**Background**

Owners of a small sports coupe, who drive it on the road and at track days, want to replace the factory rear strut with an adjustable coilover shock absorber. We are a small turning and milling shop and expect to sell 1,200 units a year. Tooling for a single piece must pay for itself within a year. Two fitters assemble with hand tools, a small press and a filling rig.

**Goals**

- Carry 3 kN per corner, 30 to 50 mm into the travel, and 10 kN at full bump.
- At least 70 mm of travel.
- Damping at 0.3 m/s: 1,100 N in rebound and 700 N in compression must lie within the adjustment.
- Rebound and compression set separately, by hand, on the car, in at least 25 repeatable steps each.
- Ride height adjustable over at least 35 mm without changing spring preload.
- Spring preload adjustable from 2 to 10 mm.
- Spring changed without opening the damper.
- 40,000 km between rebuilds, in road salt, grit and oil mist.

**Constraints**

- Top: a flat body panel with two holes for M10 x 1.25 studs, 130 mm apart. Between them is a 55 mm hole with 60 mm of free height above.
- Bottom: a 12 mm bolt between cheeks 52 mm apart, which reach 25 mm from the bolt's axis.
- Either end swings 7° each way.
- Springs: the common racing size, 62 mm bore and 160 mm free length.
- Fully extended at the tallest setting: at most 425 mm from panel to bolt.
- Mass: at most 4.5 kg without oil.
- Works cost: at most €350.

The designer's answer:

## What the corner load settles

The spring's size is given, so its rate is the free choice. At 65 N/mm with 2 mm of preload, 3 kN puts the unit 3,000/65 − 2 = 44 mm into its travel. That is near the middle of an 80 mm stroke. At 50 N/mm it would sit at 58 mm, with 22 mm left for bumps.

Full bump is taken as 10 kN. The spring gives 65 × 82 = 5.3 kN of it, and the bump stop nearly all the rest.

## Where the rod's oil goes

A 14 mm rod pushes 154 mm² × 80 mm = 12.3 cm³ of oil out of the way. A gas chamber has to take it up, and the compression adjuster belongs in that oil path.

| Choice | Alternative | Why it loses |
|---|---|---|
| Gas chamber beside the unit, on a hose | In line below the piston | Floating piston 15, gas and spare travel 34 and valve 19, less 20 for the hose joint, add 48 mm: 433 against 425. The compression knob would be buried too |
| Single tube, 44 bore | Twin tube inside the same 52 mm | The bore falls to about 36 and the piston's area from 1,367 to 864 mm², so pressure rises 1.6 times |
| Height by screwing the body into the lower mount | Height by the spring perch | Raising 35 mm needs 2 + 80 + 35 = 117 mm of spring travel; the spring is solid at 99 |
| Spherical bearings | Rubber bushes | They resist the 7° swing and so bend the rod |
| Steel body tube | Aluminium | It saves 0.5 kg, but needs a wear coat in the bore, and its thread could gall in the aluminium mount. The mass limit has room, so cost decides for steel |

The gas fills 49.7 cm³ at 10 bar, four times the rod's displacement. The floating piston moves 80 × (14/44)² = 8.1 mm.

## Height without winding up the hose

The body carries an M52 x 1.5 thread along its whole length. Turned in the lower mount, it takes perch and spring along, so preload stays. The full range is 27 turns, which would wind up a fixed hose. A swivel in the body's base therefore lets the tube turn while the hose slides along a slot in the mount. The swivel meets the mount's floor 13.4 mm down. A limit screw meets the end of the mount's thread 27 mm up, with 38 mm of tube still in the thread.

## A spring near its limit

Wire of 10 mm with 4.1 active coils gives 65 N/mm. At full bump with 10 mm of preload the stress is 8 × 65 × 90 × 72/(π × 10³) = 1,073 MPa. Preset silicon-chromium wire bears about 1,150. A 71 N/mm spring of the same wire would see 1,172 there and could sag, so its preload would have to end at 8 mm. The softer spring has its price: the car rests 4 mm deeper, nearer the bump stop, which takes 0.5 kN more at full bump. The coils close after 160 − 6.1 × 10 = 99 mm, 9 mm beyond the 90 used. The order names the wire, peening and presetting.

## Clamping the rod's top

The top nut at 45 Nm pulls 45/(0.2 × 0.012) = 19 kN. The rod's own shoulder would press that into the aluminium upper seat at about 500 MPa; 6061-T6 yields at 275. A steel ring of 24 mm brings it down to about 60.

A 7 mm key in the rod's tip holds the rod while the nut turns. The rebound needle and its O-ring stay locked in the rod below that socket, so the adjuster comes off dry. Top nut, plate, seat and spring follow with the damper sealed.

## Two circuits, thirty clicks each

Slow oil passes a needle; fast oil bends shims off the ports. Both needles use an M4 x 0.5 thread over three turns of ten clicks: 1.5 mm of lift, 0.05 mm a click. Fully open, the rebound seat passes π × 0.75 × 1.75 = 4.1 mm². A collar face 22 mm across backs the compression shims, so that a sharp hit bends them less.

The rebound knob stands 48 mm above the panel, inside the 60 allowed. The compression knob is on the reservoir.

## Holding 75 bar

With the compression needle shut, I estimate a peak of 75 bar at 2 m/s. The canister lies behind the valve, but taken at the same pressure its 3 mm wall sees 7.5 × 22/3 = 55 MPa. The gas cap goes in from inside and rests on a lip, so pressure holds it shut. The lip stands 0.3 mm proud of the cap, and a sharp inner edge could cut a finger at the gas screw, so it has a 0.3 mm chamfer.

## Making 1,200 a year

| Pieces | Material | Process and what it asks |
|---|---|---|
| Top plate, bracket halves | 6061-T6 | Milled, plate also turned, anodised; round inside corners |
| Lower mount | 6061-T6 | Turned, slot and eye milled, anodised; cutter radius at the neck |
| Perch, lock rings | 6061-T6 | Turned, notches milled with 1.5 mm corners |
| Seat, guide, base, head, gas cap | 6061-T6 | Turned, head also milled, all but the head anodised; lead-ins for seals |
| Piston, valve plate | 6061-T6 | Turned; ports drilled, pockets milled |
| Canister, floating piston | 6061-T6 | Turned, canister also honed and hard anodised |
| Body | S355 | Turned, honed, zinc plated with the bore masked |
| Rod | 42CrMo4 | Turned, deep-drilled 5 mm, broached, hardened, ground, chromed, polished |
| Needles, spindle | Stainless 420 | Turned; the rebound needle is slender, so it needs support |
| Housings, swivel, jet, valve bolt | C45 | Turned, milled |
| Shims | Spring steel strip | Blanked in dies of six sizes; 19 a unit, 22,800 a year, share them |
| Spring | Spring steel | Cold coiled, ground, powder coated |
| Detent springs | Stainless 301 | Cold coiled |
| Boot, bump stop | CR rubber, polyurethane foam | Moulded; even walls |
| Studs, shoulder ring, stop collar, eye spacers | 42CrMo4 | Turned; eye spacers also ground |
| Knobs; needle retainer; bearing spacers | 6061-T6; brass; C45 | Turned; knobs broached, retainer slotted |
| Flat rings | Rubber, acetal, steel | Die-cut or laser-cut from stock sheet |

Forging dies for the mount would be spread over only 1,200 pieces, and its seats would still need machining. Guide, base and head share one plug form, and one O-ring, 40 x 2.5, serves five places.

Bought: spherical bearings, rod seal, wiper, bush, piston band, hose, nuts, screws, washers, sealing rings, clips, balls, gas pellet and O-rings.

## Building and filling

1. Press bearing and spacers into the lower mount.
2. Build the guide, slide it onto the rod, then add collar, shims, piston, nut, jet and needle.
3. Fit base and swivel to the tube, run on the rings and perch, and screw the rod assembly in.
4. Screw the tube into the mount. Fit limit screw and hose through the slot.
5. Build the reservoir, clamp it, and connect the hose.
6. Evacuate, fill with oil, charge with gas, and test the bare damper.
7. Add bump stop, spring, seat, top plate, nut and clicker.

## Check

| Target | Verdict |
|---|---|
| 3 kN at 30 to 50 mm | Met: 44 mm with 2 mm of preload, 36 with 10 |
| Travel 70 mm | Met: 80 mm |
| 10 kN at full bump | To be tested. The plate's bearing shoulder sees 96 MPa. The top bearing takes the load along its axis, about 90 MPa on its liner; ask its maker |
| Damping at 0.3 m/s | To be tested; estimates are 970 to 1,230 N and 570 to 900 N |
| 25 repeatable steps, by hand | Met in number: 30 each, on separate knobs. Not yet separate in effect: the rebound knob also changes slow compression, so its bleed needs a check valve. How well the clicks repeat is to be tested |
| Height 35 mm | Met: 40.4 mm |
| Preload 2 to 10 mm | Met in travel: 2 to 10 mm. At 10 the wire sees 1,073 MPa of about 1,150; a sample is to be proved there |
| Spring change, damper shut | Met: clicker, top nut, plate and seat come off, and the needle stays sealed in the rod |
| 40,000 km, salt and grit | To be tested; chromed rod, wiper and boot serve it. The spherical bearings have no seals, and perch, lock rings and head are bare aluminium; seals and anodising are to be settled before release |
| Panel, bolt and spring sizes | Met: M10 x 1.25 studs 130 apart, boss 48 in the 55 hole, knob 48 of 60 high; eye 52 wide, bored 12.2; spigots 61 in the spring's 62 |
| Swing 7° | Met: 8° at both ends |
| Length 425 mm | Met: 385 mm |
| Mass 4.5 kg | To be weighed; estimate 3.9 kg |
| Cost €350 | Not costed: part prices and shop times have to be added up; steel tube, shared seals and no forgings serve it |
| Tooling, assembly | Payback not costed, mould and die prices are still to be asked; boot and bump stop need moulds for 1,200 a year, and 22,800 shims share dies of six sizes. Assembly met: joints are screwed, pressed or clipped |

Weak spots, still open:

- The unit is short: 345 to 385 mm from panel to bolt. A car that needs 380 or more can use only the last 5 mm, and would want a longer lower mount. Measure the car first.
- With the coil's curvature counted, the spring reaches about 1,290 MPa, 0.63 of the wire's strength. Without it, the stress stays only 7% under the rough 1,150 that preset wire bears, so prove a sample at 10 mm of preload. Nothing but the instructions stops the perch at 10 mm; a stop on the tube has to be added.
- The bump stop touches 8 mm above the static position and ends squeezed to a fifth of its length. Whether the foam yields that far at 10 kN is to be tested; at 70 mm of travel it is still half its length. If it doesn't yield, a softer or shorter one must replace it.
- The rebound bleed has no check valve, so it softens slow compression; by how much isn't worked out. The valve has to go into the rod's oil path.
- The detents may not pull the knobs home against friction; the hand must then finish the click, unless a stiffer detent spring cures it.
- Removing the lower mount means opening the hose joint. The oil there stands at 10 bar and would spray the fitter, so the instructions say to let the gas out first, through the cap's pellet; longer mounts go on before filling.

design.py (build123d, millimetres) builds the pieces and their assembly, and ends with product, the parts list, where each made piece names the folder of its shop programs. Its other words: bodies: what moves as one, the first standing still; joins: how the copies of a body hold; joints: a tree, each at 0 in the pose drawn; holds_by: the pair that keeps a setting, or hand, or load; stops: copies that meet at the end of a range; couples: gears, screws, belts and cables; followers: pushed along until they touch; springs: their two ends; order: each copy with the way it comes from, and how far; show: about six seconds of the product at work; gas: the working gas of a hot-air engine; stands: false if it is held, hung or bolted down; mounted: what a wall, door or bench holds; bends: pressed aside as the other moves; part_of: the larger machine; in_place: wound, tied or threaded where it sits; yearly: how many are made in a year; spec: the ratings, loads, sizes and flows of such a product. Part 1 of 2:

FILE: design.py
from math import radians, sqrt, tan

from build123d import *

EDGE = 0.5  # broken edge
SLIP = 0.1  # play of a slip fit
TIGHT = 0.04  # interference of a press fit
STROKE = 80

# Top mount
PLATE_R, PLATE_T, LOBE_R, PLATE_ROLL = 48, 8, 11.5, -23
BOSS_BASE, BOSS_TOP, BOSS_H, BOSS_BORE = 48, 38, 12, 32
HUB_D, HUB_H = 44, 15.6
STUD_SPAN, STUD_D, STUD_OUT, STUD_TIP, FINE = 130, 10, 28, 7, 1.25  # studs M10 x 1.25
STUD_HOLE, STUD_HEAD, STUD_HEAD_H = 10.2, 17, 4
PIVOT_BORE, PIVOT_D, PIVOT_W, BALL_D, BALL_W, TILT = 20, 35, 12, 29, 16, 8  # spherical bearing GE20, ISO 12240-1
PIVOT_FIT = 0.02  # seats N7, eye spacers ground to m5
CLIP_GROOVE, CLIP_SLOT, CLIP_T, CLIP_BORE = 37, 1.6, 1.4, 30.5  # groove DIN 472; a spiral ring has no lugs to foul the ball
SPACER_D, SPACER_H, SLEEVE_H = 24, 6, 7.5
SEAT_D, SEAT_T, SEAT_H, SEAT_FILLET, CUP_D, CUP_H = 78, 5, 13, 1.5, 48, 4.5
NECK_D, NECK_H, LIP_D, LIP_H, LIP_BORE = 50, 4.5, 52.5, 3, 44  # the boot's lip
RING_D, RING_T, RING_SUNK = 24, 3, 1  # spreads the top nut's 19 kN (45 Nm) from the rod's shoulder over the seat

# Spring, perch and boot
SPRING_BORE, WIRE, SPRING_FREE, SPRING_L, COILS, SPRING_ROLL = 62, 10, 160, 158, 4.1, 200
SPIGOT_D, SPIGOT_H = SPRING_BORE - 1, 8
ISOLATOR_T, THRUST_D, THRUST_T = 1, 83, 2
PERCH_D, LOCK_D, COLLAR_T, NOTCHES, NOTCH_W, NOTCH_H, NOTCH_R = 82, 72, 7, 8, 10.5, 4, 1.5
BOOT_ROOT, BOOT_D, BOOT_WALL, FOLD, FOLDS = 56, 59.5, 1, 7, 12  # folded up, it takes 4.4 of the 5 between thread and coils
BUMP_D, BUMP_WAIST, BUMP_TIP, BUMP_BORE, BUMP_H = 36, 28, 31, 13, 34

# Damper
BODY_D, BODY_PITCH, BODY_L, BORE = 52, 1.5, 162, 44
PLUG_THREAD, PLUG_PITCH, PLUG_THREAD_L, PLUG_L, PLUG_D = 47, 1, 7.5, 16, BORE - SLIP  # guide, base and head; the O-rings pass clear of the thread
RELIEF, MOUTH_L = 2, 9.5
CORD, GLAND_D, GLAND_W, GLAND_AT = 2.5, 40, 3.3, 11.2  # O-rings 40 x 2.5 in the 44 bores
THIN_CORD, THIN_DEPTH, THIN_W = 1.5, 1.2, 2
FLANGE_D, PIN_HOLE, PIN_SPAN, PIN_DEPTH = 50, 4, 34, 4  # for a pin spanner
GUIDE_FLANGE, BASE_FLANGE, WELL_D, WELL_H = 3, 7, 30, 14
LIMIT_D, LIMIT_PITCH, LIMIT_L, LIMIT_R = 5, 0.8, 8, 26.6  # a set screw in the base meets the end of the sleeve's thread at full ride height
SEAL_D, SEAL_H, SEAL_ROOM, WIPER_H, BUSH_D, BUSH_L, GUIDE_LIP = 22, 5, 6, 4, 16, 12, 1.5
BUFFER_D, BUFFER_BORE, BUFFER_T, BUFFER_SUNK, BUFFER_MOUTH, BUFFER_LIP, COVER_T = 32, 16, 4, 3, 30.5, 1, 1.5
ROD_D, ROD_BORE, TOP_D, TOP_THREAD_L, PIN_D, PIN_L, PIN_THREAD_L, LEAD_IN = 14, 5, 12, 34, 10, 40.5, 14.5, 1.2
GROUND_D = ROD_D - 0.055  # 15 um of chrome bring it to 14 f7, for the bush ISO 3547
WAIST_D, WAIST_L, WAIST_LEAD = 12.6, 6, 2.5  # the rod seal's lip passes clear of the cross hole
TIP_D, TIP_L, TIP_IN = 10.4, 3, 8  # the rod's tip, inside the clicker
ROD_KEY, ROD_KEY_L, PILOT_D, PILOT_L = 7, 9, 7.2, 14.5  # a hexagon key holds the rod while its nuts are tightened; the needle ends below it
STOP_D, STOP_FACE, STOP_BORE, STOP_H, STOP_WEB, BLEED_D, BLEED_AT = 30, 22, 17, 10, 3.5, 3, 3
PISTON = dict(rim=BORE - 0.4, h=19, land=39, step=4, port=8, circle=27, arc=28, pocketed=(0, 1))
BAND_BORE, BAND_W, BAND_GAP, BAND_PLAY, PORTS = 41, 8, 1.5, 0.3, 6
# Each stack runs from the shim on the ports to the clamp shim that it bends over.
# At 0.3 m/s they give 970 to 1230 N in rebound and 570 to 900 N in compression. At 2 m/s the piston drops 25 bar in compression
# and is backed by 35 or more from gas and reservoir valve, so the oil doesn't cavitate
STACKS = {"compression": (38, 34, 30, 14), "rebound": (38, 38, 38, 34, 34, 30, 30, 26, 14), "reservoir": (30, 26, 22, 14), "return": (30, 14)}
SHIMS, SHIM_T = sorted({d for sizes in STACKS.values() for d in sizes}), 0.3
STACK_T = {name: len(sizes) * SHIM_T for name, sizes in STACKS.items()}
WASHER_T, NUT_H, NYLON_H = 2, 8.4, 3  # ISO 7089 and ISO 7040, M10
JET_THREAD, JET_L, JET_AF, JET_HEAD, ORIFICE, JET_MOUTH = 6, 8, 7, 2, 2.4, 3.2
STEM_D, STEM_L, STEM_RINGS, STEM_GROOVE, STEM_SLOT = 14, 11.5, (1.6, 5.2), 13.4, 1.1  # clip DIN 471 14 x 1
SWIVEL_D, SWIVEL_H, SWIVEL_PORT, SWIVEL_FLAT, PASSAGE, FLOAT = 26, 19.5, 10.5, 8, 6, 0.1  # a socket of 20 on the hose fitting clears the base

# Adjusters
KNOB_D, KNOB_H, KNURL_L, KNOB_GAP, KEY_AF = 20, 8.5, 4.5, 1.25, 3
KEY_D, KEY_L, KEY_LEAD = 3.4, 3.5, 0.3  # the key's corners pass through the needle's thread
HEX_AF, HEX_D, HEX_H = 19, 21, 7
NOSE_D, NOSE_H, SHANK_D, SHANK_THREAD_L, SHANK_L, SHOULDER_AT = 16, 5, 12, 8.5, 12, 5
KNOB_FLOOR = HEX_H + KNOB_GAP + KNOB_H - KEY_L
CAP_DRILL, CAP_THREAD_L, SPINDLE_D, JOURNAL_D, SPINDLE_END, DRIVE_L = 10.8, 6.1, 5.8, 4, -5.5, 5  # the clicker's inside
RETAINER_D, RETAINER_L, RETAINER_THREAD_L, RETAINER_STOP, RETAINER_SLOT = 7, 10, 7, 6.5, 1.5  # M7 x 0.5
SOCKET_L, SOCKET_THREAD_L, POCKET_D, POCKET_H, NEEDLE_CORD = SHANK_L + SLIP, 10, 6, 1.4, 1  # O-rings 4.5 x 1
NEEDLE_D, NEEDLE_THREAD, NEEDLE_PITCH, NEEDLE_TIP, NEEDLE_ANGLE, NEEDLE_RELIEF = 4.5, 4, 0.5, 0.6, 30, 1.5
NEEDLE_NECK, REBOUND_NECK, COMPRESSION_NECK = 3.6, 41, 4  # oil runs round the neck to the seat
SLOPE = 2 * tan(radians(NEEDLE_ANGLE))  # of needle and seat, on the diameter
CLICKS, TURNS, CLICK_D, CLICK_R, DETENT_D, DETENT_AT, DETENT_FLOOR = 10, 3, 2.5, 8.3, 2, 10, 3.4  # the ball meets its groove at 36 degrees, in grease
DETENT_WIRE, DETENT_FREE, DETENT_COILS = 0.3, 4.1, 5
LIFT = TURNS * NEEDLE_PITCH / 2  # the needles stand half open

# Lower mount
MOUNT_D, MOUNT_L, MOUNT_ROLL = 58, 112, 37
ROOM_D, ROOM_DEPTH, SUMP_D, MOUNT_DEPTH, MOUNT_THREAD_L = 54, 89, 36, 105, 39
SLOT_W, SLOT_FROM, SLOT_TO, SEAM_AT, SEAM_W, BEVEL, BEVEL_ANGLE = 22, 47, 104, 108, 1, 7, 30
EYE_R, EYE_T, EYE_OUT, EYE_NECK, NECK_R = 21.5, 21.2, 30, 34, 7
EYE_BOLT, EYE_W, EYE_NOSE, EYE_COLLAR = 12, 52, 18, 25  # takes an M12 bolt

# Reservoir, bracket and hose
CAN_X, CAN_D, CAN_L, CAN_LIP, CAN_LIP_H = -72.5, 50, 82, 42, 3
CAP_H, CAP_SUNK, CAP_SCREW = 9.5, 0.3, 4
GAS_BALL, GAS_BALL_AT, GAS_SEAT, GAS_HOLE, GAS_THREAD_L = 3, 5.77, 6.5, 2, 5.4
PELLET_D, PELLET_H, PELLET_AT, PELLET_SCREW, PELLET_SCREW_L, VALVE_BOSS = 9, 5, 8.5, 10, 5, 16
VALVE_L = PELLET_AT + PELLET_H + PELLET_SCREW_L
FLOATER_D, FLOATER_H, FLOATER_CUP, FLOATER_WEB = BORE - 0.25, 15, 36, 5  # its play outlasts the bracket's squeeze; on the gas cap, its web bears the proof pressure
HEAD_D, HEAD_L, HEAD_W, HEAD_COLLAR, HEAD_FLAT, FLAT_FROM, HEAD_ROLL, HEAD_PORT = 49, 39, 33, 9, 21.5, 3, 51, 11
HEAD_CUP, HEAD_CUP_H, CHAMBER_D, CHAMBER_L, BYPASS_D, BYPASS_AT = 34, 12, 9, 21, 5, 13
VALVE = dict(rim=HEAD_CUP - SLIP, h=11, land=31, step=2, port=4.5, circle=23, arc=48, pocketed=(1,))
BOLT_AF, BOLT_HEAD, BOLT_L, BOLT_THREAD_L = 16, 4.5, 25, 12
PORT_D, PORT_THREAD_L, GASKET_D, GASKET_T = 10, 9, 14, 1  # ports M10 x 1 with rings DIN 7603
FILL_D, FILL_L, FILL_COLLAR, FILL_FLAT = 8, 8, 12, 23  # oil port M8 x 1 for a plug DIN 908
FITTING_L, FITTING_AF, FITTING_STUD, FERRULE_D, FERRULE_L, HOSE_D, HOSE_BORE = 27, 14, 8, 13.5, 18, 10.5, 6  # a slotted socket passes over the ferrule
STRANDS, BRAID_ROWS, BRAID_DEPTH = 10, 56, 0.5  # the braid's wires lie in strands
BRACKET_T, BRACKET_WALL, EAR, EAR_H, WAIST_H, WAIST_R, SPLIT = 10, 4.5, 13.5, 9.5, 21, 12, 0.4  # the split lets the screws squeeze both tubes
SCREW_D, SCREW_L, SCREW_SEAT, SCREW_IN, SCREW_CLEAR, SCREW_BORE = 4, 12, 5, 6.5, 4.5, 7.5
M4_PITCH, TAPPED_L, DRILLED_L = 0.7, 8, 9.5
SCREW_XS = (CAN_X - CAN_D / 2 - EAR + SCREW_IN, (CAN_X + CAN_D / 2 - MOUNT_D / 2) / 2, MOUNT_D / 2 + EAR - SCREW_IN)

# Stations along y, from the plate's face to the eye
CLICKER_Y, PIVOT_Y, BODY_Y, MOUNT_Y, CAN_Y, BRACKET_Y, FLOATER_Y = -31, 5, 119, 216, 220, 262.5, 272
TIP_Y = CLICKER_Y - TIP_IN
SEAT_Y = PIVOT_Y + BALL_W / 2 + SPACER_H - CUP_H
SHOULDER_Y = SEAT_Y + SEAT_H - RING_SUNK + RING_T
SPRING_Y = SEAT_Y + SEAT_T + ISOLATOR_T
PERCH_Y = SPRING_Y + SPRING_L + THRUST_T
BUSH_AT = WIPER_H + GUIDE_LIP
GUIDE_L = BUSH_AT + BUSH_L + SEAL_ROOM + COVER_T + BUFFER_SUNK
GUIDE_Y = BODY_Y - GUIDE_FLANGE
STOP_Y = GUIDE_Y + GUIDE_L - BUFFER_SUNK + BUFFER_T
PIN_Y = STOP_Y + STOP_H - STOP_WEB
PISTON_Y = STOP_Y + STOP_H + STACK_T["compression"]
WASHER_Y = PISTON_Y + PISTON["h"] + STACK_T["rebound"]
END_Y = PIN_Y + PIN_L
BASE_Y = BODY_Y + BODY_L
LIMIT_Y = BASE_Y + BASE_FLANGE / 2
SWIVEL_Y = BASE_Y + BASE_FLANGE + FLOAT
PORT_Y = SWIVEL_Y + SWIVEL_PORT
EYE_Y = MOUNT_Y + MOUNT_L + EYE_OUT
HEAD_Y = CAN_Y + CAN_L
FLOOR_Y = HEAD_Y - PLUG_L + HEAD_CUP_H
VALVE_Y = FLOOR_Y - WASHER_T - STACK_T["return"] - VALVE["h"]
BOLT_Y = VALVE_Y - STACK_T["reservoir"]
ROD_L = END_Y - TIP_Y
# From each adjuster's hexagon: down to the needle's seat, up to its shoulder and its top
REBOUND = dict(reach=END_Y - JET_L - CLICKER_Y, shoulder=TIP_IN - PILOT_L - RETAINER_STOP - LIFT, top=SPINDLE_END + DRIVE_L - LIFT - EDGE,
               neck=REBOUND_NECK, key=DRIVE_L, af=KEY_AF)
COMPRESSION = dict(reach=HEAD_Y + HEAD_L - BOLT_Y - BOLT_L, shoulder=SHOULDER_AT - LIFT, top=KNOB_FLOOR + KEY_L,
                   neck=COMPRESSION_NECK, key=KEY_L, af=KEY_AF + 2 * TIGHT)
HOSE_BOW, HOSE_LEADS = (17, 276, PLATE_R + 108), (26, 34)  # the hose's curve is drawn toward this point, and so far along each fitting

UP = (Align.CENTER, Align.CENTER, Align.MIN)
CUT = Mode.SUBTRACT


def turned(*corners, mode=Mode.ADD):
    """Revolves a half section about z. A corner is (diameter, z) or (diameter, z, chamfer)."""
    points = [Vector(c[0] / 2, c[1]) for c in corners]
    with BuildSketch(Plane.XZ) as section:
        Polygon(*points, align=None)
        for point, corner in zip(points, corners):
            if len(corner) == 3:
                chamfer(section.vertices().sort_by_distance(point)[0], corner[2])
    revolve(section.sketch, Axis.Z, mode=mode)


def ring(bore, d, z, h, mode=Mode.ADD):
    turned((bore, z), (d, z), (d, z + h), (bore, z + h), mode=mode)


def flats(af, z, h):
    """Cuts a hexagon on what is there."""
    with BuildSketch(Plane.XY.offset(z)) as waste:
        Circle(af)
        RegularPolygon(af / 2, 6, major_radius=False, mode=CUT)
    extrude(waste.sketch, h, mode=CUT)


def hex_socket(af, z, depth):
    with BuildSketch(Plane.XY.offset(z)) as hexagon:
        RegularPolygon(af / 2, 6, major_radius=False)
    extrude(hexagon.sketch, depth, mode=CUT)


def drilled(start, way, d, depth, point=True):
    """A hole from start, with a 118 degree point or a flat bottom."""
    with Locations(Plane(start, z_dir=way)):
        Cylinder(d / 2, depth, align=UP, mode=CUT)
        if point:
            with Locations((0, 0, depth)):
                Cone(d / 2, 0, d / 2 / tan(radians(59)), align=UP, mode=CUT)


def plug():
    """The outside of a screwed plug, from its shoulder at z = 0: relief, thread, O-ring gland, lead-in."""
    return [(PLUG_D, 0), (PLUG_D, RELIEF), (PLUG_THREAD, RELIEF), (PLUG_THREAD, PLUG_THREAD_L, 0.8), (PLUG_D, PLUG_THREAD_L),
            (PLUG_D, GLAND_AT), (GLAND_D, GLAND_AT), (GLAND_D, GLAND_AT + GLAND_W), (PLUG_D, GLAND_AT + GLAND_W), (PLUG_D, PLUG_L, EDGE)]


def mouth(z, way):
    """The threaded end of a tube that takes a plug, from the end face at z into the bore."""
    return [(PLUG_THREAD, z), (PLUG_THREAD, z + way * MOUTH_L), (PLUG_THREAD - PLUG_PITCH, z + way * MOUTH_L), (BORE, z + way * GLAND_AT)]


def socket(d, z, thread, depth, pitch):
    """A tapped hole from z upward, with the pocket for a needle's O-ring in its floor."""
    return [(d, z), (d, z + thread), (d - pitch, z + thread), (d - pitch, z + depth), (POCKET_D, z + depth), (POCKET_D, z + depth + POCKET_H)]


def needle_seat(z):
    """The cone that a needle shuts, from the end face at z into the orifice."""
    return [(JET_MOUTH, z), (ORIFICE, z - (JET_MOUTH - ORIFICE) / SLOPE)]


def pivot_seat(top, depth):
    """Bore and ring groove for a spherical bearing whose outer ring ends at z = top."""
    ring(0, PIVOT_D - PIVOT_FIT, top - depth, depth, CUT)
    ring(0, CLIP_GROOVE, top - PIVOT_W - CLIP_SLOT, CLIP_SLOT, CUT)


def flat_ring(bore, d, t):
    with BuildPart() as part:
        with BuildSketch():
            Circle(d / 2)
            Circle(bore / 2, mode=CUT)
        extrude(amount=t)
    return part.part


# ---- Top mount

def plate_outline():
    lean = (PLATE_R - LOBE_R) / (STUD_SPAN / 2)
    normal = Vector(lean, sqrt(1 - lean**2))
    with BuildSketch() as outline:
        with BuildLine():
            flank = Line(normal * PLATE_R, Vector(STUD_SPAN / 2, 0) + normal * LOBE_R)
            mirror(about=Plane.YZ)
            ThreePointArc(flank @ 0, (0, PLATE_R), (-(flank @ 0).X, (flank @ 0).Y))
            mirror(about=Plane.XZ)
            for side in (1, -1):
                x, y = side * (flank @ 1).X, (flank @ 1).Y
                ThreePointArc((x, y), (side * (STUD_SPAN / 2 + LOBE_R), 0), (x, -y))
        make_face()
    return outline.sketch


def make_top_plate():
    with BuildPart() as plate:
        extrude(plate_outline(), PLATE_T, dir=(0, 0, -1))
        chamfer(plate.edges().filter_by(Plane.XY), EDGE)
        Cone(BOSS_BASE / 2, BOSS_TOP / 2, BOSS_H, align=UP)
        turned((0, -HUB_H), (HUB_D, -HUB_H, EDGE), (HUB_D, -PLATE_T), (0, -PLATE_T))
        Hole(BOSS_BORE / 2)
        pivot_seat(PIVOT_W / 2 - PIVOT_Y, HUB_H + PIVOT_W / 2 - PIVOT_Y)
        with GridLocations(STUD_SPAN, 0, 2, 1):
            Hole(STUD_HOLE / 2)
    return plate.part


def make_stud():
    """Its knurled neck is pressed into the plate from behind."""
    neck, end = STUD_HOLE + 2 * TIGHT, PLATE_T + STUD_OUT
    with BuildPart() as stud:
        turned((0, -STUD_HEAD_H), (STUD_HEAD, -STUD_HEAD_H, 1), (STUD_HEAD, 0), (neck, 0), (neck, PLATE_T - 2), (STUD_D, PLATE_T - 1.5),
               (STUD_D, end - 2.5), (STUD_TIP, end), (0, end))
    return stud.part


def make_bearing_spacer():
    bore, sleeve = TOP_D + SLIP, PIVOT_BORE - SLIP / 2
    with BuildPart() as spacer:
        turned((bore, -SLEEVE_H), (sleeve, -SLEEVE_H, EDGE), (sleeve, 0), (SPACER_D, 0), (SPACER_D, SPACER_H, EDGE), (bore, SPACER_H))
    return spacer.part


def make_upper_seat():
    """The cup at z = 0 clears the plate's hub; spigot and boot lip point to +z."""
    lip, bore = SEAT_H + NECK_H, TOP_D + SLIP
    with BuildPart() as seat:
        turned((CUP_D, 0, EDGE), (SEAT_D, 0, EDGE), (SEAT_D, SEAT_T), (SPIGOT_D, SEAT_T), (SPIGOT_D, SEAT_H, 1), (NECK_D, SEAT_H), (NECK_D, lip),
               (LIP_D, lip), (LIP_D, lip + LIP_H, 1.2), (LIP_BORE, lip + LIP_H, EDGE), (LIP_BORE, SEAT_H), (bore, SEAT_H), (bore, CUP_H), (CUP_D, CUP_H, 1.5))
        ring(0, RING_D + 1, SEAT_H - RING_SUNK, RING_SUNK, CUT)
        fillet(seat.edges().filter_by(GeomType.CIRCLE).filter_by_position(Axis.Z, SEAT_T, SEAT_T).sort_by(SortBy.RADIUS)[0], SEAT_FILLET)
    return seat.part


def make_shoulder_ring():
    with BuildPart() as collar:
        turned((TOP_D + SLIP, 0), (RING_D, 0, 0.3), (RING_D, RING_T, 0.3), (TOP_D + SLIP, RING_T))
    return collar.part


def make_isolator():
    return flat_ring(SPIGOT_D + 2 * SEAT_FILLET, SEAT_D, ISOLATOR_T)


# ---- Spring, perch and boot

def make_spring():
    return flat_ring(SPRING_BORE, SPRING_BORE + 2 * WIRE, SPRING_L)


def make_thrust_washer():
    return flat_ring(SPRING_BORE, THRUST_D, THRUST_T)


def notched(d):
    """A collar with notches for a hook spanner."""
    turned((BODY_D, -COLLAR_T), (d, -COLLAR_T, EDGE), (d, 0, EDGE), (BODY_D, 0))
    with BuildSketch() as notches:
        with PolarLocations(d / 2, NOTCHES):
            RectangleRounded(2 * NOTCH_H, NOTCH_W, NOTCH_R)  # corners take the cutter's radius
    extrude(notches.sketch, -COLLAR_T, mode=CUT)


def make_perch():
    with BuildPart() as perch:
        notched(PERCH_D)
        turned((BODY_D, 0), (SPIGOT_D, 0), (SPIGOT_D, SPIGOT_H, 1), (BODY_D, SPIGOT_H))
    return perch.part


def make_lock_ring():
    with BuildPart() as lock:
        notched(LOCK_D)
    return lock.part

def make_boot():
    """Hangs on the seat's lip and slides over the body."""
    start = NECK_H + LIP_H
    end = start + FOLDS * FOLD
    folds = [((BOOT_D if k % 2 else BOOT_ROOT) / 2, start + k * FOLD / 2) for k in range(2 * FOLDS + 1)]
    outside = [(BOOT_ROOT / 2, 0), *folds, (BOOT_ROOT / 2, end + 4)]
    inside = [(r - BOOT_WALL, z) for r, z in outside[:0:-1]]
    with BuildPart() as boot:
        with BuildSketch(Plane.XZ) as wall:
            Polygon((NECK_D / 2, 0), *outside, *inside, (inside[-1][0], NECK_H), (NECK_D / 2, NECK_H), align=None)
            fillet(wall.vertices().filter_by_position(Axis.Y, start + 1, end - 1), 1)
        revolve(axis=Axis.Z)
    return boot.part

def make_bump_stop():
    """Its hollow tip lands on the guide, round the wiper."""
    bore, lobe = BUMP_BORE, BUMP_H / 8
    with BuildPart() as stop:
        turned((bore, 0), (BUMP_D, 0), (BUMP_D, 2 * lobe), (BUMP_WAIST, 3 * lobe), (BUMP_D - 2, 4 * lobe), (BUMP_D - 2, 5 * lobe),
               (BUMP_WAIST, 6 * lobe), (BUMP_D - 3, 7 * lobe), (BUMP_TIP, BUMP_H), (SEAL_D + 1, BUMP_H), (bore, 6.5 * lobe))
    return stop.part


# ---- Damper

def make_body():
    with BuildPart() as body:
        turned((BODY_D, 0, 1), (BODY_D, BODY_L, 1), *mouth(BODY_L, -1), *mouth(0, 1)[::-1])
    return body.part


def spanner_holes(z):
    for side in (1, -1):
        drilled((side * PIN_SPAN / 2, 0, z), (0, 0, 1), PIN_HOLE, PIN_DEPTH)


def make_rod_guide():
    """Wiper outside, then bush and rod seal toward the oil; a washer covers the seal, and the top-out buffer snaps in over it."""
    bush, end = BUSH_AT - GUIDE_FLANGE, GUIDE_L - GUIDE_FLANGE
    seal, cover = bush + BUSH_L, bush + BUSH_L + SEAL_ROOM
    with BuildPart() as guide:
        turned((0, -GUIDE_FLANGE), (FLANGE_D, -GUIDE_FLANGE, 1), (FLANGE_D, 0), *plug()[:-1], (PLUG_D, end, 1), (0, end))
        Hole(ROD_D / 2 + 0.25)
        ring(0, SEAL_D, -GUIDE_FLANGE, WIPER_H, CUT)
        ring(0, BUSH_D, bush, BUSH_L, CUT)
        turned((0, seal), (SEAL_D, seal), (SEAL_D, cover - LEAD_IN), (SEAL_D + 1.2, cover), (BUFFER_MOUTH, cover), (BUFFER_MOUTH, end), (0, end), mode=CUT)
        ring(0, BUFFER_D, end - BUFFER_SUNK, BUFFER_SUNK - BUFFER_LIP, CUT)
        spanner_holes(-GUIDE_FLANGE)
    return guide.part


def make_seal_washer():
    return flat_ring(ROD_D + 1, BUFFER_MOUTH - 0.5, COVER_T)


def make_buffer():
    return flat_ring(BUFFER_BORE, BUFFER_D, BUFFER_T)


def make_base():
    """The well takes the piston nut at full bump; the swivel turns in the bore."""
    with BuildPart() as base:
        turned((STEM_D, -BASE_FLANGE, 0.8), (FLANGE_D, -BASE_FLANGE, 1), (FLANGE_D, 0), *plug(), (WELL_D, PLUG_L, EDGE), (WELL_D, PLUG_L - WELL_H),
               (STEM_D, PLUG_L - WELL_H))
        spanner_holes(-BASE_FLANGE)
        drilled((0, FLANGE_D / 2, -BASE_FLANGE / 2), (0, -1, 0), LIMIT_D - LIMIT_PITCH, LIMIT_L + 1.5)
        drilled((0, FLANGE_D / 2, -BASE_FLANGE / 2), (0, -1, 0), LIMIT_D, LIMIT_L, point=False)
    return base.part


def make_swivel():
    """Lets the body turn for ride height while the hose stays in its slot."""
    stem, clip = STEM_D - 0.08, 2 * FLOAT + BASE_FLANGE + PLUG_L - WELL_H
    with BuildPart() as swivel:
        turned((0, -SWIVEL_H), (SWIVEL_D, -SWIVEL_H, 1), (SWIVEL_D, 0, EDGE), (stem, 0), (stem, STEM_L, 0.4), (0, STEM_L))
        for z in STEM_RINGS:
            ring(STEM_D - 2 * THIN_DEPTH, STEM_D, z, THIN_W, CUT)
        ring(STEM_GROOVE, STEM_D, clip, STEM_SLOT, CUT)
        drilled((0, 0, STEM_L), (0, 0, -1), PASSAGE, STEM_L + SWIVEL_PORT)
        split(bisect_by=Plane.YZ.offset(SWIVEL_FLAT), keep=Keep.BOTTOM)
        hose_port(SWIVEL_FLAT, -SWIVEL_PORT, SWIVEL_FLAT + PASSAGE / 2)
    return swivel.part


def hose_port(x, z, depth):
    drilled((x, 0, z), (-1, 0, 0), CHAMBER_D, depth)
    drilled((x, 0, z), (-1, 0, 0), PORT_D, PORT_THREAD_L, point=False)


def make_rod():
    """z = 0 is the tip. Under the key's socket the retainer keeps the needle and its O-ring in, so the damper stays sealed without the clicker."""
    top, pin, jet = SHOULDER_Y - TIP_Y, ROD_L - PIN_L, ROD_L - JET_L - 2
    inside = [(PILOT_D, 0), (PILOT_D, PILOT_L), *socket(RETAINER_D, PILOT_L, RETAINER_THREAD_L + 1, RETAINER_L, NEEDLE_PITCH),
              (ROD_BORE, PILOT_L + RETAINER_L + POCKET_H), (ROD_BORE, jet), (JET_THREAD, jet), (JET_THREAD, ROD_L)]
    with BuildPart() as rod:
        turned((TIP_D, 0, 0.3), (TIP_D, TIP_L), (TOP_D, TIP_L + 0.8), (TOP_D, top), (GROUND_D, top), (GROUND_D, pin - WAIST_L - WAIST_LEAD),
               (WAIST_D, pin - WAIST_L), (WAIST_D, pin), (PIN_D, pin), (PIN_D, ROD_L, 0.7), *inside[::-1])
        drilled((ROD_D / 2, 0, pin - BLEED_AT), (-1, 0, 0), BLEED_D, ROD_D, point=False)
        hex_socket(ROD_KEY, 0, ROD_KEY_L)
    return rod.part


def make_stop_collar():
    """Meets the buffer at full extension and lets oil into the rod's cross hole; its face backs the compression shims on a sharp hit, and its cone clears their rims."""
    bore, floor = PIN_D + SLIP, STOP_H - STOP_WEB
    with BuildPart() as collar:
        turned((STOP_BORE, 0, EDGE), (STOP_D, 0, EDGE), (STOP_D, floor), (STOP_FACE, STOP_H), (bore, STOP_H), (bore, floor, 0.2), (STOP_BORE, floor))
        drilled((STOP_D / 2, 0, floor - BLEED_AT), (-1, 0, 0), BLEED_D, STOP_D, point=False)
    return collar.part


def feed_slot(port, circle):
    with BuildSketch() as slot:
        with Locations((circle / 2 + port, 0)):
            SlotCenterToCenter(2 * port, port + 0.5)
    return slot.sketch


def pocket(port, circle, arc):
    with BuildSketch() as slot:
        with BuildLine():
            middle = CenterArc((0, 0), circle / 2, -arc / 2, arc)
        SlotArc(middle, port + 0.4)
    return slot.sketch


def ported(rim, h, land, step, port, circle, arc, pocketed):
    """On each face every other port is fed through a slot; the ports between end under the shims, in pockets on the faces so listed."""
    turned((PIN_D + SLIP, 0), (land, 0), (land, step), (rim, step, EDGE), (rim, h - step, EDGE), (land, h - step), (land, h), (PIN_D + SLIP, h))
    with PolarLocations(circle / 2, PORTS):
        Hole(port / 2)
    for face in (0, 1):
        with BuildSketch(Plane.XY.offset(face * (h - step))) as slots:
            with PolarLocations(0, PORTS // 2, face * 360 / PORTS):
                add(feed_slot(port, circle))
            if face in pocketed:
                with PolarLocations(0, PORTS // 2, (1 - face) * 360 / PORTS):
                    add(pocket(port, circle, arc))
        extrude(slots.sketch, step, mode=CUT)


def make_piston():
    """The band floats in its groove, on an O-ring."""
    middle, root, width = PISTON["h"] / 2, BAND_BORE - SLIP, BAND_W + BAND_PLAY
    with BuildPart() as piston:
        ported(**PISTON)
        ring(root, BORE, middle - width / 2, width, CUT)
        ring(root - 2 * THIN_DEPTH, BORE, middle - THIN_W / 2, THIN_W, CUT)
    return piston.part


def make_shim(d):
    return flat_ring(PIN_D + SLIP, d, SHIM_T)


def make_jet():
    with BuildPart() as jet:
        turned((ORIFICE, -JET_HEAD), (JET_AF + 1, -JET_HEAD, 0.3), (JET_AF + 1, 0), (JET_THREAD - 1.4, 0), (JET_THREAD - 1.4, RELIEF), (JET_THREAD, RELIEF),
               (JET_THREAD, JET_L, 0.6), *needle_seat(JET_L))
        flats(JET_AF, -JET_HEAD, JET_HEAD)
    return jet.part


# ---- Adjusters: z = 0 is the underside of the hexagon

def housing(top, *rest):
    """Hexagon and nose, with the detent's hole; rest goes on from the nose's top, down the inside and round to the hexagon."""
    with BuildPart() as part:
        turned((HEX_D, 0, 0.8), (HEX_D, HEX_H, 0.8), (NOSE_D, HEX_H), (NOSE_D, top, 0.3), *rest)
        flats(HEX_AF, 0, HEX_H)
        drilled((NOSE_D / 2, 0, DETENT_AT), (-1, 0, 0), DETENT_D + SLIP, NOSE_D / 2 - DETENT_FLOOR)
    return part.part


def make_adjuster_housing():
    """Screws into the reservoir's head and carries the compression needle."""
    bore, top, neck = NEEDLE_D + SLIP, HEX_H + NOSE_H, SHANK_D - 1.4
    return housing(top, (NEEDLE_THREAD, top), (NEEDLE_THREAD, SHOULDER_AT), (bore, SHOULDER_AT), (bore, -SHANK_L), (neck, -SHANK_L), (neck, -SHANK_THREAD_L),
                   (SHANK_D, 0.7 - SHANK_THREAD_L), (SHANK_D, -RELIEF), (neck, -RELIEF), (neck, 0))


def make_clicker_housing():
    """A cap nut on the rod's tip; it comes off dry, with spindle and knob."""
    bore, top = JOURNAL_D + SLIP, KNOB_FLOOR - 0.15
    return housing(top, (bore, top), (bore, TIP_IN), (CAP_DRILL, TIP_IN), (CAP_DRILL, CAP_THREAD_L), (TOP_D, CAP_THREAD_L), (TOP_D, 0))


def make_clicker_spindle():
    """The knob is pressed on its hexagon; the rebound needle's hexagon slides in its socket."""
    top, collar = KNOB_FLOOR + KEY_L, TIP_IN - SLIP
    with BuildPart() as spindle:
        turned((0, SPINDLE_END), (SPINDLE_D, SPINDLE_END, 0.3), (SPINDLE_D, collar), (JOURNAL_D, collar), (JOURNAL_D, KNOB_FLOOR), (KEY_D, KNOB_FLOOR),
               (KEY_D, top, KEY_LEAD), (0, top))
        flats(KEY_AF + 2 * TIGHT, KNOB_FLOOR, KEY_L)
        drilled((0, 0, SPINDLE_END), (0, 0, 1), KEY_AF + 2 * SLIP, DRIVE_L + 1)
        hex_socket(KEY_AF + SLIP, SPINDLE_END, DRIVE_L)
    return spindle.part


def make_needle_retainer():
    """z = 0 is its slotted top. Locked in the rod, it is the rebound needle's nut and stop, and closes the O-ring's pocket."""
    bore, nose = NEEDLE_D + SLIP, RETAINER_D - NEEDLE_PITCH - SLIP
    with BuildPart() as retainer:
        turned((NEEDLE_THREAD, 0), (RETAINER_D, 0, 0.3), (RETAINER_D, 0.3 - RETAINER_THREAD_L), (nose, -RETAINER_THREAD_L), (nose, -RETAINER_L),
               (bore, -RETAINER_L), (bore, -RETAINER_STOP), (NEEDLE_THREAD, -RETAINER_STOP))
        Box(RETAINER_D + 1, RETAINER_SLOT, RETAINER_SLOT, align=(Align.CENTER, Align.CENTER, Align.MAX), mode=CUT)
    return retainer.part


def needle(reach, shoulder, top, neck, key, af):
    """The cone shuts a seat whose mouth is at z = -reach; the shoulder stops it fully open."""
    tip = LIFT - reach - (JET_MOUTH - NEEDLE_TIP) / SLOPE
    with BuildPart() as part:
        turned((0, tip), (NEEDLE_TIP, tip), (NEEDLE_NECK, tip + (NEEDLE_NECK - NEEDLE_TIP) / SLOPE), (NEEDLE_NECK, tip + neck), (NEEDLE_D, tip + neck + LEAD_IN),
               (NEEDLE_D, shoulder), (NEEDLE_THREAD, shoulder), (NEEDLE_THREAD, top - key - KEY_LEAD), (KEY_D, top - key), (KEY_D, top, KEY_LEAD), (0, top))
        ring(NEEDLE_THREAD - 0.7, NEEDLE_THREAD, shoulder, NEEDLE_RELIEF, CUT)
        flats(af, top - key, key)
    return part.part


def make_rebound_needle():
    return needle(**REBOUND)


def make_compression_needle():
    return needle(**COMPRESSION)


def make_knob():
    """Knurled; the detent ball clicks in the grooves of its skirt."""
    skirt, bore = KNOB_H - KEY_L, NOSE_D + 2 * SLIP
    with BuildPart() as knob:
        turned((bore, 0), (KNOB_D, 0, 0.3), (KNOB_D, KNOB_H, EDGE), (0, KNOB_H), (0, skirt), (bore, skirt))
        with PolarLocations(CLICK_R - CLICK_D / 2, CLICKS):
            Cylinder(CLICK_D / 2, skirt, align=UP, mode=CUT)
        hex_socket(KEY_AF, skirt, KEY_L)
    return knob.part


def make_detent_spring():
    return flat_ring(DETENT_D - 2 * DETENT_WIRE, DETENT_D, CLICK_R - DETENT_D - DETENT_FLOOR)


# ---- Lower mount: z = 0 is the eye's centre, the bolt lies along y, the slot faces +x

def lug_outline():
    """Ring and neck, in the plane across the bolt; the neck runs into the sleeve with the cutter's radius."""
    with BuildSketch() as outline:
        Circle(EYE_R)
        Rectangle(EYE_NECK, EYE_OUT, align=(Align.CENTER, Align.MIN))
        with Locations((0, EYE_OUT)):
            Rectangle(EYE_NECK + 2 * NECK_R + 2, 1, align=(Align.CENTER, Align.MIN))
        fillet([v for v in outline.vertices() if abs(abs(v.X) - EYE_NECK / 2) < 0.01], NECK_R)
    return outline.sketch


def make_lower_mount():
    top = EYE_OUT + MOUNT_L
    with BuildPart() as lug:
        extrude(lug_outline(), EYE_T / 2, both=True)
        Hole(BOSS_BORE / 2)
        pivot_seat(PIVOT_W / 2, (PIVOT_W + EYE_T) / 2)
    with BuildPart() as mount:
        turned((0, EYE_OUT), (MOUNT_D, EYE_OUT), (MOUNT_D, top, EDGE), (BODY_D, top), (BODY_D, top - MOUNT_THREAD_L), (ROOM_D, top - MOUNT_THREAD_L),
               (ROOM_D, top - ROOM_DEPTH), (SUMP_D, top - ROOM_DEPTH), (SUMP_D, top - MOUNT_DEPTH), (0, top - MOUNT_DEPTH))
        ring(MOUNT_D - SEAM_W, MOUNT_D, top - SEAM_AT, SEAM_W, CUT)
        with BuildSketch(Plane.YZ):
            Polygon((MOUNT_D / 2 - BEVEL, EYE_OUT), (MOUNT_D / 2 + BEVEL, EYE_OUT), (MOUNT_D / 2 + BEVEL, EYE_OUT + 2 * BEVEL / tan(radians(BEVEL_ANGLE))), align=None)
            mirror(about=Plane.YZ)
        extrude(amount=MOUNT_D, both=True, mode=CUT)
        with BuildSketch(Plane.YZ):
            with Locations((0, top - (SLOT_FROM + SLOT_TO) / 2)):
                SlotOverall(SLOT_TO - SLOT_FROM, SLOT_W, rotation=90)
        extrude(amount=MOUNT_D, mode=CUT)
        add(lug.part, rotation=(90, 0, 0))
    return mount.part


def make_eye_spacer():
    bore, sleeve, end = EYE_BOLT + 0.2, PIVOT_BORE + PIVOT_FIT, (EYE_W - BALL_W) / 2
    with BuildPart() as spacer:
        turned((bore, -SLEEVE_H), (sleeve, -SLEEVE_H, EDGE), (sleeve, 0), (SPACER_D, 0), (EYE_COLLAR, 4.5), (EYE_COLLAR, 6.5), (EYE_NOSE, 9.5),
               (EYE_NOSE, end, EDGE), (bore, end, 0.3))
    return spacer.part


# ---- Reservoir

def make_canister():
    """The lip at z = 0 holds the gas cap against the pressure."""
    with BuildPart() as canister:
        turned((CAN_LIP, 0, 0.3), (CAN_D, 0, EDGE), (CAN_D, CAN_L, 0.3), *mouth(CAN_L, -1), (BORE, CAN_LIP_H), (CAN_LIP, CAN_LIP_H))
    return canister.part


def make_gas_cap():
    """Charged by a needle through the rubber pellet, which a hollow screw traps from inside; the set screw then presses a ball on the needle's hole."""
    boss, step, tapped = CAN_LIP - 2 * SLIP, CAN_LIP_H - CAP_SUNK, VALVE_L - PELLET_SCREW_L - 1.5
    with BuildPart() as cap:
        turned((GAS_HOLE, 0), (boss, 0, 0.3), (boss, step), (PLUG_D, step, 0.3), (PLUG_D, CAP_H, EDGE), (VALVE_BOSS, CAP_H), (VALVE_BOSS, VALVE_L, EDGE),
               (PELLET_SCREW, VALVE_L), (PELLET_SCREW, tapped), (PELLET_D, tapped), (PELLET_D, PELLET_AT), (GAS_HOLE, PELLET_AT))
        ring(GLAND_D, BORE, (step + CAP_H - GLAND_W) / 2, GLAND_W, CUT)
        drilled((0, 0, 0), (0, 0, 1), CAP_SCREW - M4_PITCH, GAS_SEAT)
        ring(0, CAP_SCREW, 0, GAS_THREAD_L, CUT)
    return cap.part


def make_floating_piston():
    with BuildPart() as floater:
        turned((0, 0), (FLOATER_D, 0, EDGE), (FLOATER_D, FLOATER_H, EDGE), (FLOATER_CUP, FLOATER_H, EDGE), (FLOATER_CUP, FLOATER_WEB), (0, FLOATER_WEB))
        ring(GLAND_D, BORE, (FLOATER_H - GLAND_W) / 2, GLAND_W, CUT)
    return floater.part

def make_head():
    """Oil from the hose reaches the needle on the axis and, through the bypass, the valve's shims. The fill port lies opposite the hose."""
    floor, thread = PLUG_L - HEAD_CUP_H, BOLT_THREAD_L
    with BuildPart() as head:
        turned((HEAD_D, -HEAD_L, 1), (HEAD_D, 0, 0.3), *plug(), (HEAD_CUP, PLUG_L, 0.8), (HEAD_CUP, floor), (PIN_D, floor), (PIN_D, floor - thread),
               (CHAMBER_D, floor - thread), (CHAMBER_D, floor - CHAMBER_L), (NEEDLE_D + 2 * SLIP, floor - CHAMBER_L), (NEEDLE_D + 2 * SLIP, SOCKET_L + POCKET_H - HEAD_L),
               *socket(SHANK_D, -HEAD_L, SOCKET_THREAD_L, SOCKET_L, 1)[::-1])
        for x, y, z, turn in ((HEAD_FLAT, 0, FLAT_FROM, 0), (-FILL_FLAT, 0, FLAT_FROM, 180), (0, HEAD_W / 2, HEAD_COLLAR, 90), (0, -HEAD_W / 2, HEAD_COLLAR, -90)):
            with Locations(Location((x, y, -z), turn)):
                Box(HEAD_D, HEAD_D, HEAD_L, align=(Align.MIN, Align.CENTER, Align.MAX), mode=CUT)
        hose_port(HEAD_FLAT, -HEAD_PORT, HEAD_FLAT + BYPASS_AT + BYPASS_D / 2)
        drilled((-BYPASS_AT, 0, floor), (0, 0, -1), BYPASS_D, floor + HEAD_PORT)
        drilled((-FILL_FLAT, 0, -HEAD_PORT), (1, 0, 0), FILL_D, FILL_L, point=False)
    return head.part


def make_valve_plate():
    with BuildPart() as valve:
        ported(**VALVE)
        ring(HEAD_CUP - 2 * THIN_DEPTH, HEAD_CUP, (VALVE["h"] - THIN_W) / 2, THIN_W, CUT)
    return valve.part

def make_valve_bolt():
    """Hollow; its tip is the compression needle's seat."""
    corners = BOLT_AF + 2
    with BuildPart() as bolt:
        turned((ORIFICE, -BOLT_HEAD), (corners, -BOLT_HEAD, 0.8), (corners, 0), (PIN_D, 0), (PIN_D, BOLT_L, 0.7), *needle_seat(BOLT_L))
        flats(BOLT_AF, -BOLT_HEAD, BOLT_HEAD)
        drilled((0, 0, -BOLT_HEAD), (0, 0, 1), ROD_BORE, BOLT_L)
    return bolt.part


def bracket_outline():
    """One half: the mount's saddle at the origin, the canister's at CAN_X."""
    with BuildSketch() as outline:
        for x, r, way in ((0, MOUNT_D / 2, 1), (CAN_X, CAN_D / 2, -1)):
            ends = [Vector(x + way * (r + EAR), EAR_H), Vector(SCREW_XS[1], WAIST_H)]
            touch = [tangent_point(Vector(x, 0), r + BRACKET_WALL, end) for end in ends]
            with BuildLine():
                Polyline(touch[0], ends[0], (ends[0].X, SPLIT / 2), (ends[1].X, SPLIT / 2), ends[1], touch[1])
                ThreePointArc(touch[1], (x, r + BRACKET_WALL), touch[0])
            make_face()
        fillet(outline.vertices().sort_by_distance((SCREW_XS[1], WAIST_H))[0], WAIST_R)
        Circle(MOUNT_D / 2, mode=CUT)
        with Locations((CAN_X, 0)):
            Circle(CAN_D / 2, mode=CUT)
    return outline.sketch


def tangent_point(centre, r, point):
    """Where a line from point touches the top of a circle."""
    out = point - centre
    along, across = r * r / out.length**2, r * sqrt(out.length**2 - r * r) / out.length**2
    return max((centre + out * along + Vector(-out.Y, out.X) * side * across for side in (1, -1)), key=lambda p: p.Y)


def make_bracket_top():
    with BuildPart() as half:
        extrude(bracket_outline(), BRACKET_T, dir=(0, 0, 1))
        for x in SCREW_XS:
            drilled((x, SPLIT / 2, BRACKET_T / 2), (0, 1, 0), SCREW_D - M4_PITCH, DRILLED_L)
            drilled((x, SPLIT / 2, BRACKET_T / 2), (0, 1, 0), SCREW_D, TAPPED_L, point=False)
    return half.part


def make_bracket_bottom():
    with BuildPart() as half:
        extrude(bracket_outline(), BRACKET_T, dir=(0, 0, 1))
        for x in SCREW_XS:
            drilled((x, 0, BRACKET_T / 2), (0, 1, 0), SCREW_CLEAR, SCREW_SEAT, point=False)
            drilled((x, SCREW_SEAT, BRACKET_T / 2), (0, 1, 0), SCREW_BORE, WAIST_H, point=False)
    return half.part


# ---- Bought parts

def make_o_ring(bore, cord):
    with BuildPart() as seal:
        Torus((bore + cord) / 2, cord / 2)
    return seal.part


def make_flange_nut(d, af, h, flange):
    with BuildPart() as nut:
        turned((d, 0), (flange, 0), (flange, 0.15 * d), (1.16 * af, 0.3 * d), (1.16 * af, h - 0.08 * af), (0.95 * af, h), (d, h))
        flats(af, 0.3 * d, h)
    return nut.part


def make_piston_nut():
    with BuildPart() as nut:
        turned((PIN_D, 0), (18.5, 0, 1), (18.5, NUT_H, 1), (15, NUT_H), (15, NUT_H + NYLON_H, 1), (PIN_D, NUT_H + NYLON_H))
        flats(16, 0, NUT_H)
    return nut.part


def make_cap_screw():
    with BuildPart() as screw:
        turned((0, -SCREW_L), (SCREW_D, -SCREW_L, 0.4), (SCREW_D, 0), (7, 0), (7, SCREW_D, 0.35), (0, SCREW_D))
        hex_socket(3, SCREW_D, -2.2)
    return screw.part


def make_set_screw(d, length, af, depth):
    with BuildPart() as screw:
        turned((0, -length), (d, -length, 0.11 * d), (d, 0), (0, 0))
        hex_socket(af, 0, -depth)
    return screw.part


def make_fill_plug():
    with BuildPart() as screw:
        turned((0, -FILL_L), (FILL_D, -FILL_L, 0.7), (FILL_D, -1.5), (FILL_D - 1.6, -1.5), (FILL_D - 1.6, 0), (FILL_COLLAR, 0), (FILL_COLLAR, 3, EDGE), (0, 3))
        hex_socket(4, 3, -4)
    return screw.part


def make_pivot_race():
    with BuildPart() as race:
        turned((0, -PIVOT_W / 2), (PIVOT_D, -PIVOT_W / 2, EDGE), (PIVOT_D, PIVOT_W / 2, EDGE), (0, PIVOT_W / 2))
        Sphere(BALL_D / 2 + 0.02, mode=CUT)
    return race.part


def make_pivot_ball():
    with BuildPart() as ball:
        turned((PIVOT_BORE, -BALL_W / 2, 0.3), (BALL_D, -BALL_W / 2), (BALL_D, BALL_W / 2), (PIVOT_BORE, BALL_W / 2, 0.3))
        Sphere(BALL_D / 2, mode=Mode.INTERSECT)
    return ball.part


def make_circlip(bore, d, t, gap):
    with BuildPart() as clip:
        ring(bore, d, 0, t)
        Box(gap, d, t, align=(Align.CENTER, Align.MAX, Align.MIN), mode=CUT)
    return clip.part


def make_rod_seal():
    with BuildPart() as seal:
        turned((ROD_D + 0.4, 0), (SEAL_D - 0.4, 0), (SEAL_D + 0.9, 0.8 * SEAL_H), (SEAL_D - 1, SEAL_H), (SEAL_D - 2.5, SEAL_H), ((SEAL_D + ROD_D) / 2, SEAL_H / 2),
               (ROD_D + 2.5, SEAL_H), (ROD_D + 1, SEAL_H), (ROD_D - 0.9, 0.8 * SEAL_H))
    return seal.part


def make_wiper():
    with BuildPart() as wiper:
        turned((ROD_D + 1.5, 0), (SEAL_D, 0, EDGE), (SEAL_D, WIPER_H), (ROD_D + 3, WIPER_H), (ROD_D - 0.2, WIPER_H), (ROD_D + 1.5, WIPER_H / 2))
    return wiper.part


def make_bush():
    with BuildPart() as bush:
        turned((ROD_D, 0), (BUSH_D, 0, EDGE), (BUSH_D, BUSH_L), (ROD_D, BUSH_L))
    return bush.part


def make_hose_fitting():
    """Stud, collar, hexagon and crimped ferrule; the stud swivels until it is tight."""
    ferrule = FITTING_L - FERRULE_L
    with BuildPart() as fitting:
        turned((HOSE_BORE, -FITTING_STUD), (PORT_D, -FITTING_STUD, 0.6), (PORT_D, 0), (FITTING_AF, 0), (FITTING_AF, 1.5), (FITTING_AF + 2, 2.2), (FITTING_AF + 2, 7.5),
               (FITTING_AF - 2, 8.5), (FITTING_AF - 2, ferrule), (FERRULE_D, ferrule, 1), (FERRULE_D, FITTING_L, 0.3), (FERRULE_D - 2, FITTING_L),
               (FERRULE_D - 2, FITTING_L - 2), (HOSE_D, FITTING_L - 2), (HOSE_D, ferrule + 2), (HOSE_BORE, ferrule + 2))
        flats(FITTING_AF, 1.5, 7)
    return fitting.part


def make_hose():
    """In the product's coordinates, from the head's fitting to the swivel's; each row of the braid lies half a strand on."""
    ends = [port * Pos(0, 0, GASKET_T + FITTING_L) for port in (HEAD_UNION, SWIVEL_UNION)]
    leads = [(end * Pos(0, 0, lead)).position for end, lead in zip(ends, HOSE_LEADS)]
    bow = Bezier(ends[0].position, leads[0], HOSE_BOW, leads[1], ends[1].position)
    with BuildPart() as hose:
        for row in range(BRAID_ROWS + 1):
            t = row / BRAID_ROWS
            with BuildSketch(Plane(bow @ t, x_dir=(bow % t).cross(Vector(0, 1, 0)), z_dir=bow % t)):
                with BuildLine():
                    Spline(*[Vector(HOSE_D / 2 - 0.05 - BRAID_DEPTH * ((row + k) % 2), 0).rotate(Axis.Z, k * 180 / STRANDS) for k in range(2 * STRANDS)], periodic=True)
                make_face()
        loft(ruled=True)
        with BuildSketch(Plane(bow @ 0, z_dir=bow % 0)):
            Circle(HOSE_BORE / 2)
        sweep(path=bow, mode=CUT)
        for end in ends:
            add(end * Pos(0, 0, 2 - FERRULE_L) * flat_ring(HOSE_BORE, HOSE_D, FERRULE_L - 2))
    return hose.part


# ---- Places

def up(y, roll=0, x=0):
    """On the axis at y, the piece's z toward the top plate, its x rolled up from the product's."""
    return Pos(x, y, PLATE_R) * Rot(90, 0, 0) * Rot(0, 0, roll)


def down(y, roll=0, x=0):
    return up(y, roll, x) * Rot(180, 0, 0)


def radial(place, r, z=0):
    """z points along the x of place."""
    return place * Pos(r, 0, z) * Rot(0, 90, 0)


def point(place, x=0, y=0, z=0):
    return [round(v, 3) for v in (place * Pos(x, y, z)).position]


def way(place):
    return [round(v, 5) for v in Plane(place).z_dir]


PLATE = up(0, PLATE_ROLL)
STUDS = [PLATE * Pos(side * STUD_SPAN / 2, 0, 0) for side in (-1, 1)]
EYE = up(EYE_Y, MOUNT_ROLL) * Rot(90, 0, 0)
SWIVEL_UNION = radial(up(PORT_Y, MOUNT_ROLL), SWIVEL_FLAT)
HEAD_UNION = radial(up(HEAD_Y + HEAD_PORT, HEAD_ROLL, CAN_X), HEAD_FLAT)
FILL_UNION = radial(up(HEAD_Y + HEAD_PORT, HEAD_ROLL + 180, CAN_X), FILL_FLAT)
GAS_CAP = down(CAN_Y + CAP_SUNK, 0, CAN_X)
ADJUSTERS = [up(CLICKER_Y, 40), down(HEAD_Y + HEAD_L, HEAD_ROLL, CAN_X)]
GLAND = GLAND_AT + GLAND_W / 2
LANDS = {"compression": up(PISTON_Y), "rebound": down(PISTON_Y + PISTON["h"]), "reservoir": up(VALVE_Y, 0, CAN_X), "return": down(VALVE_Y + VALVE["h"], 0, CAN_X)}
SHIM_COPIES = [(name, d, LANDS[name] * Pos(0, 0, k * SHIM_T)) for name, sizes in STACKS.items() for k, d in enumerate(sizes)]


def shims(d):
    return [place * make_shim(d) for _, size, place in SHIM_COPIES if size == d]


if __name__ == "__main__":
    spacer, eye_spacer, lock, stud, fitting = make_bearing_spacer(), make_eye_spacer(), make_lock_ring(), make_stud(), make_hose_fitting()
    knob, detent, race, ball = make_knob(), make_detent_spring(), make_pivot_race(), make_pivot_ball()
    stud_nut, screw, o_ring = make_flange_nut(STUD_D, 14, 10, 19), make_cap_screw(), make_o_ring(GLAND_D, CORD)
    washer, needle_seal = flat_ring(PIN_D + 0.5, 20, WASHER_T), make_o_ring(NEEDLE_D, NEEDLE_CORD)
    clip = make_circlip(CLIP_BORE, CLIP_GROOVE, CLIP_T, 6.8)

    assembly = Compound(children=[
        up(EYE_Y, MOUNT_ROLL) * make_lower_mount(),  # Lower mount-1
        PLATE * make_top_plate(),  # Top plate-1
        *[place * Pos(0, 0, -PLATE_T) * stud for place in STUDS],  # Stud
        *[place * Rot(0, 0, 28) * stud_nut for place in STUDS],  # Stud nut
        *[place * race for place in (up(PIVOT_Y), EYE)],  # Bearing race
        *[place * ball for place in (up(PIVOT_Y), EYE)],  # Bearing ball
        *[place * Pos(0, 0, -PIVOT_W / 2 - CLIP_T) * clip for place in (up(PIVOT_Y), EYE)],  # Retaining ring
        *[place * Pos(0, 0, BALL_W / 2) * spacer for place in (up(PIVOT_Y), down(PIVOT_Y))],  # Bearing spacer
        *[place * Pos(0, 0, BALL_W / 2) * eye_spacer for place in (EYE, EYE * Rot(180, 0, 0))],  # Eye spacer
        up(PIVOT_Y - BALL_W / 2 - SPACER_H, 8) * make_flange_nut(TOP_D, 17, 12, 22),  # Top nut-1
        down(SEAT_Y) * make_upper_seat(),  # Upper seat-1
        up(SHOULDER_Y) * make_shoulder_ring(),  # Shoulder ring-1
        up(SPRING_Y) * make_isolator(),  # Isolator-1
        up(SPRING_Y + SPRING_L, SPRING_ROLL) * make_spring(),  # Spring-1
        up(PERCH_Y) * make_thrust_washer(),  # Thrust washer-1
        up(PERCH_Y, 15) * make_perch(),  # Perch-1
        up(PERCH_Y + COLLAR_T, 5) * lock,  # Lock ring-1
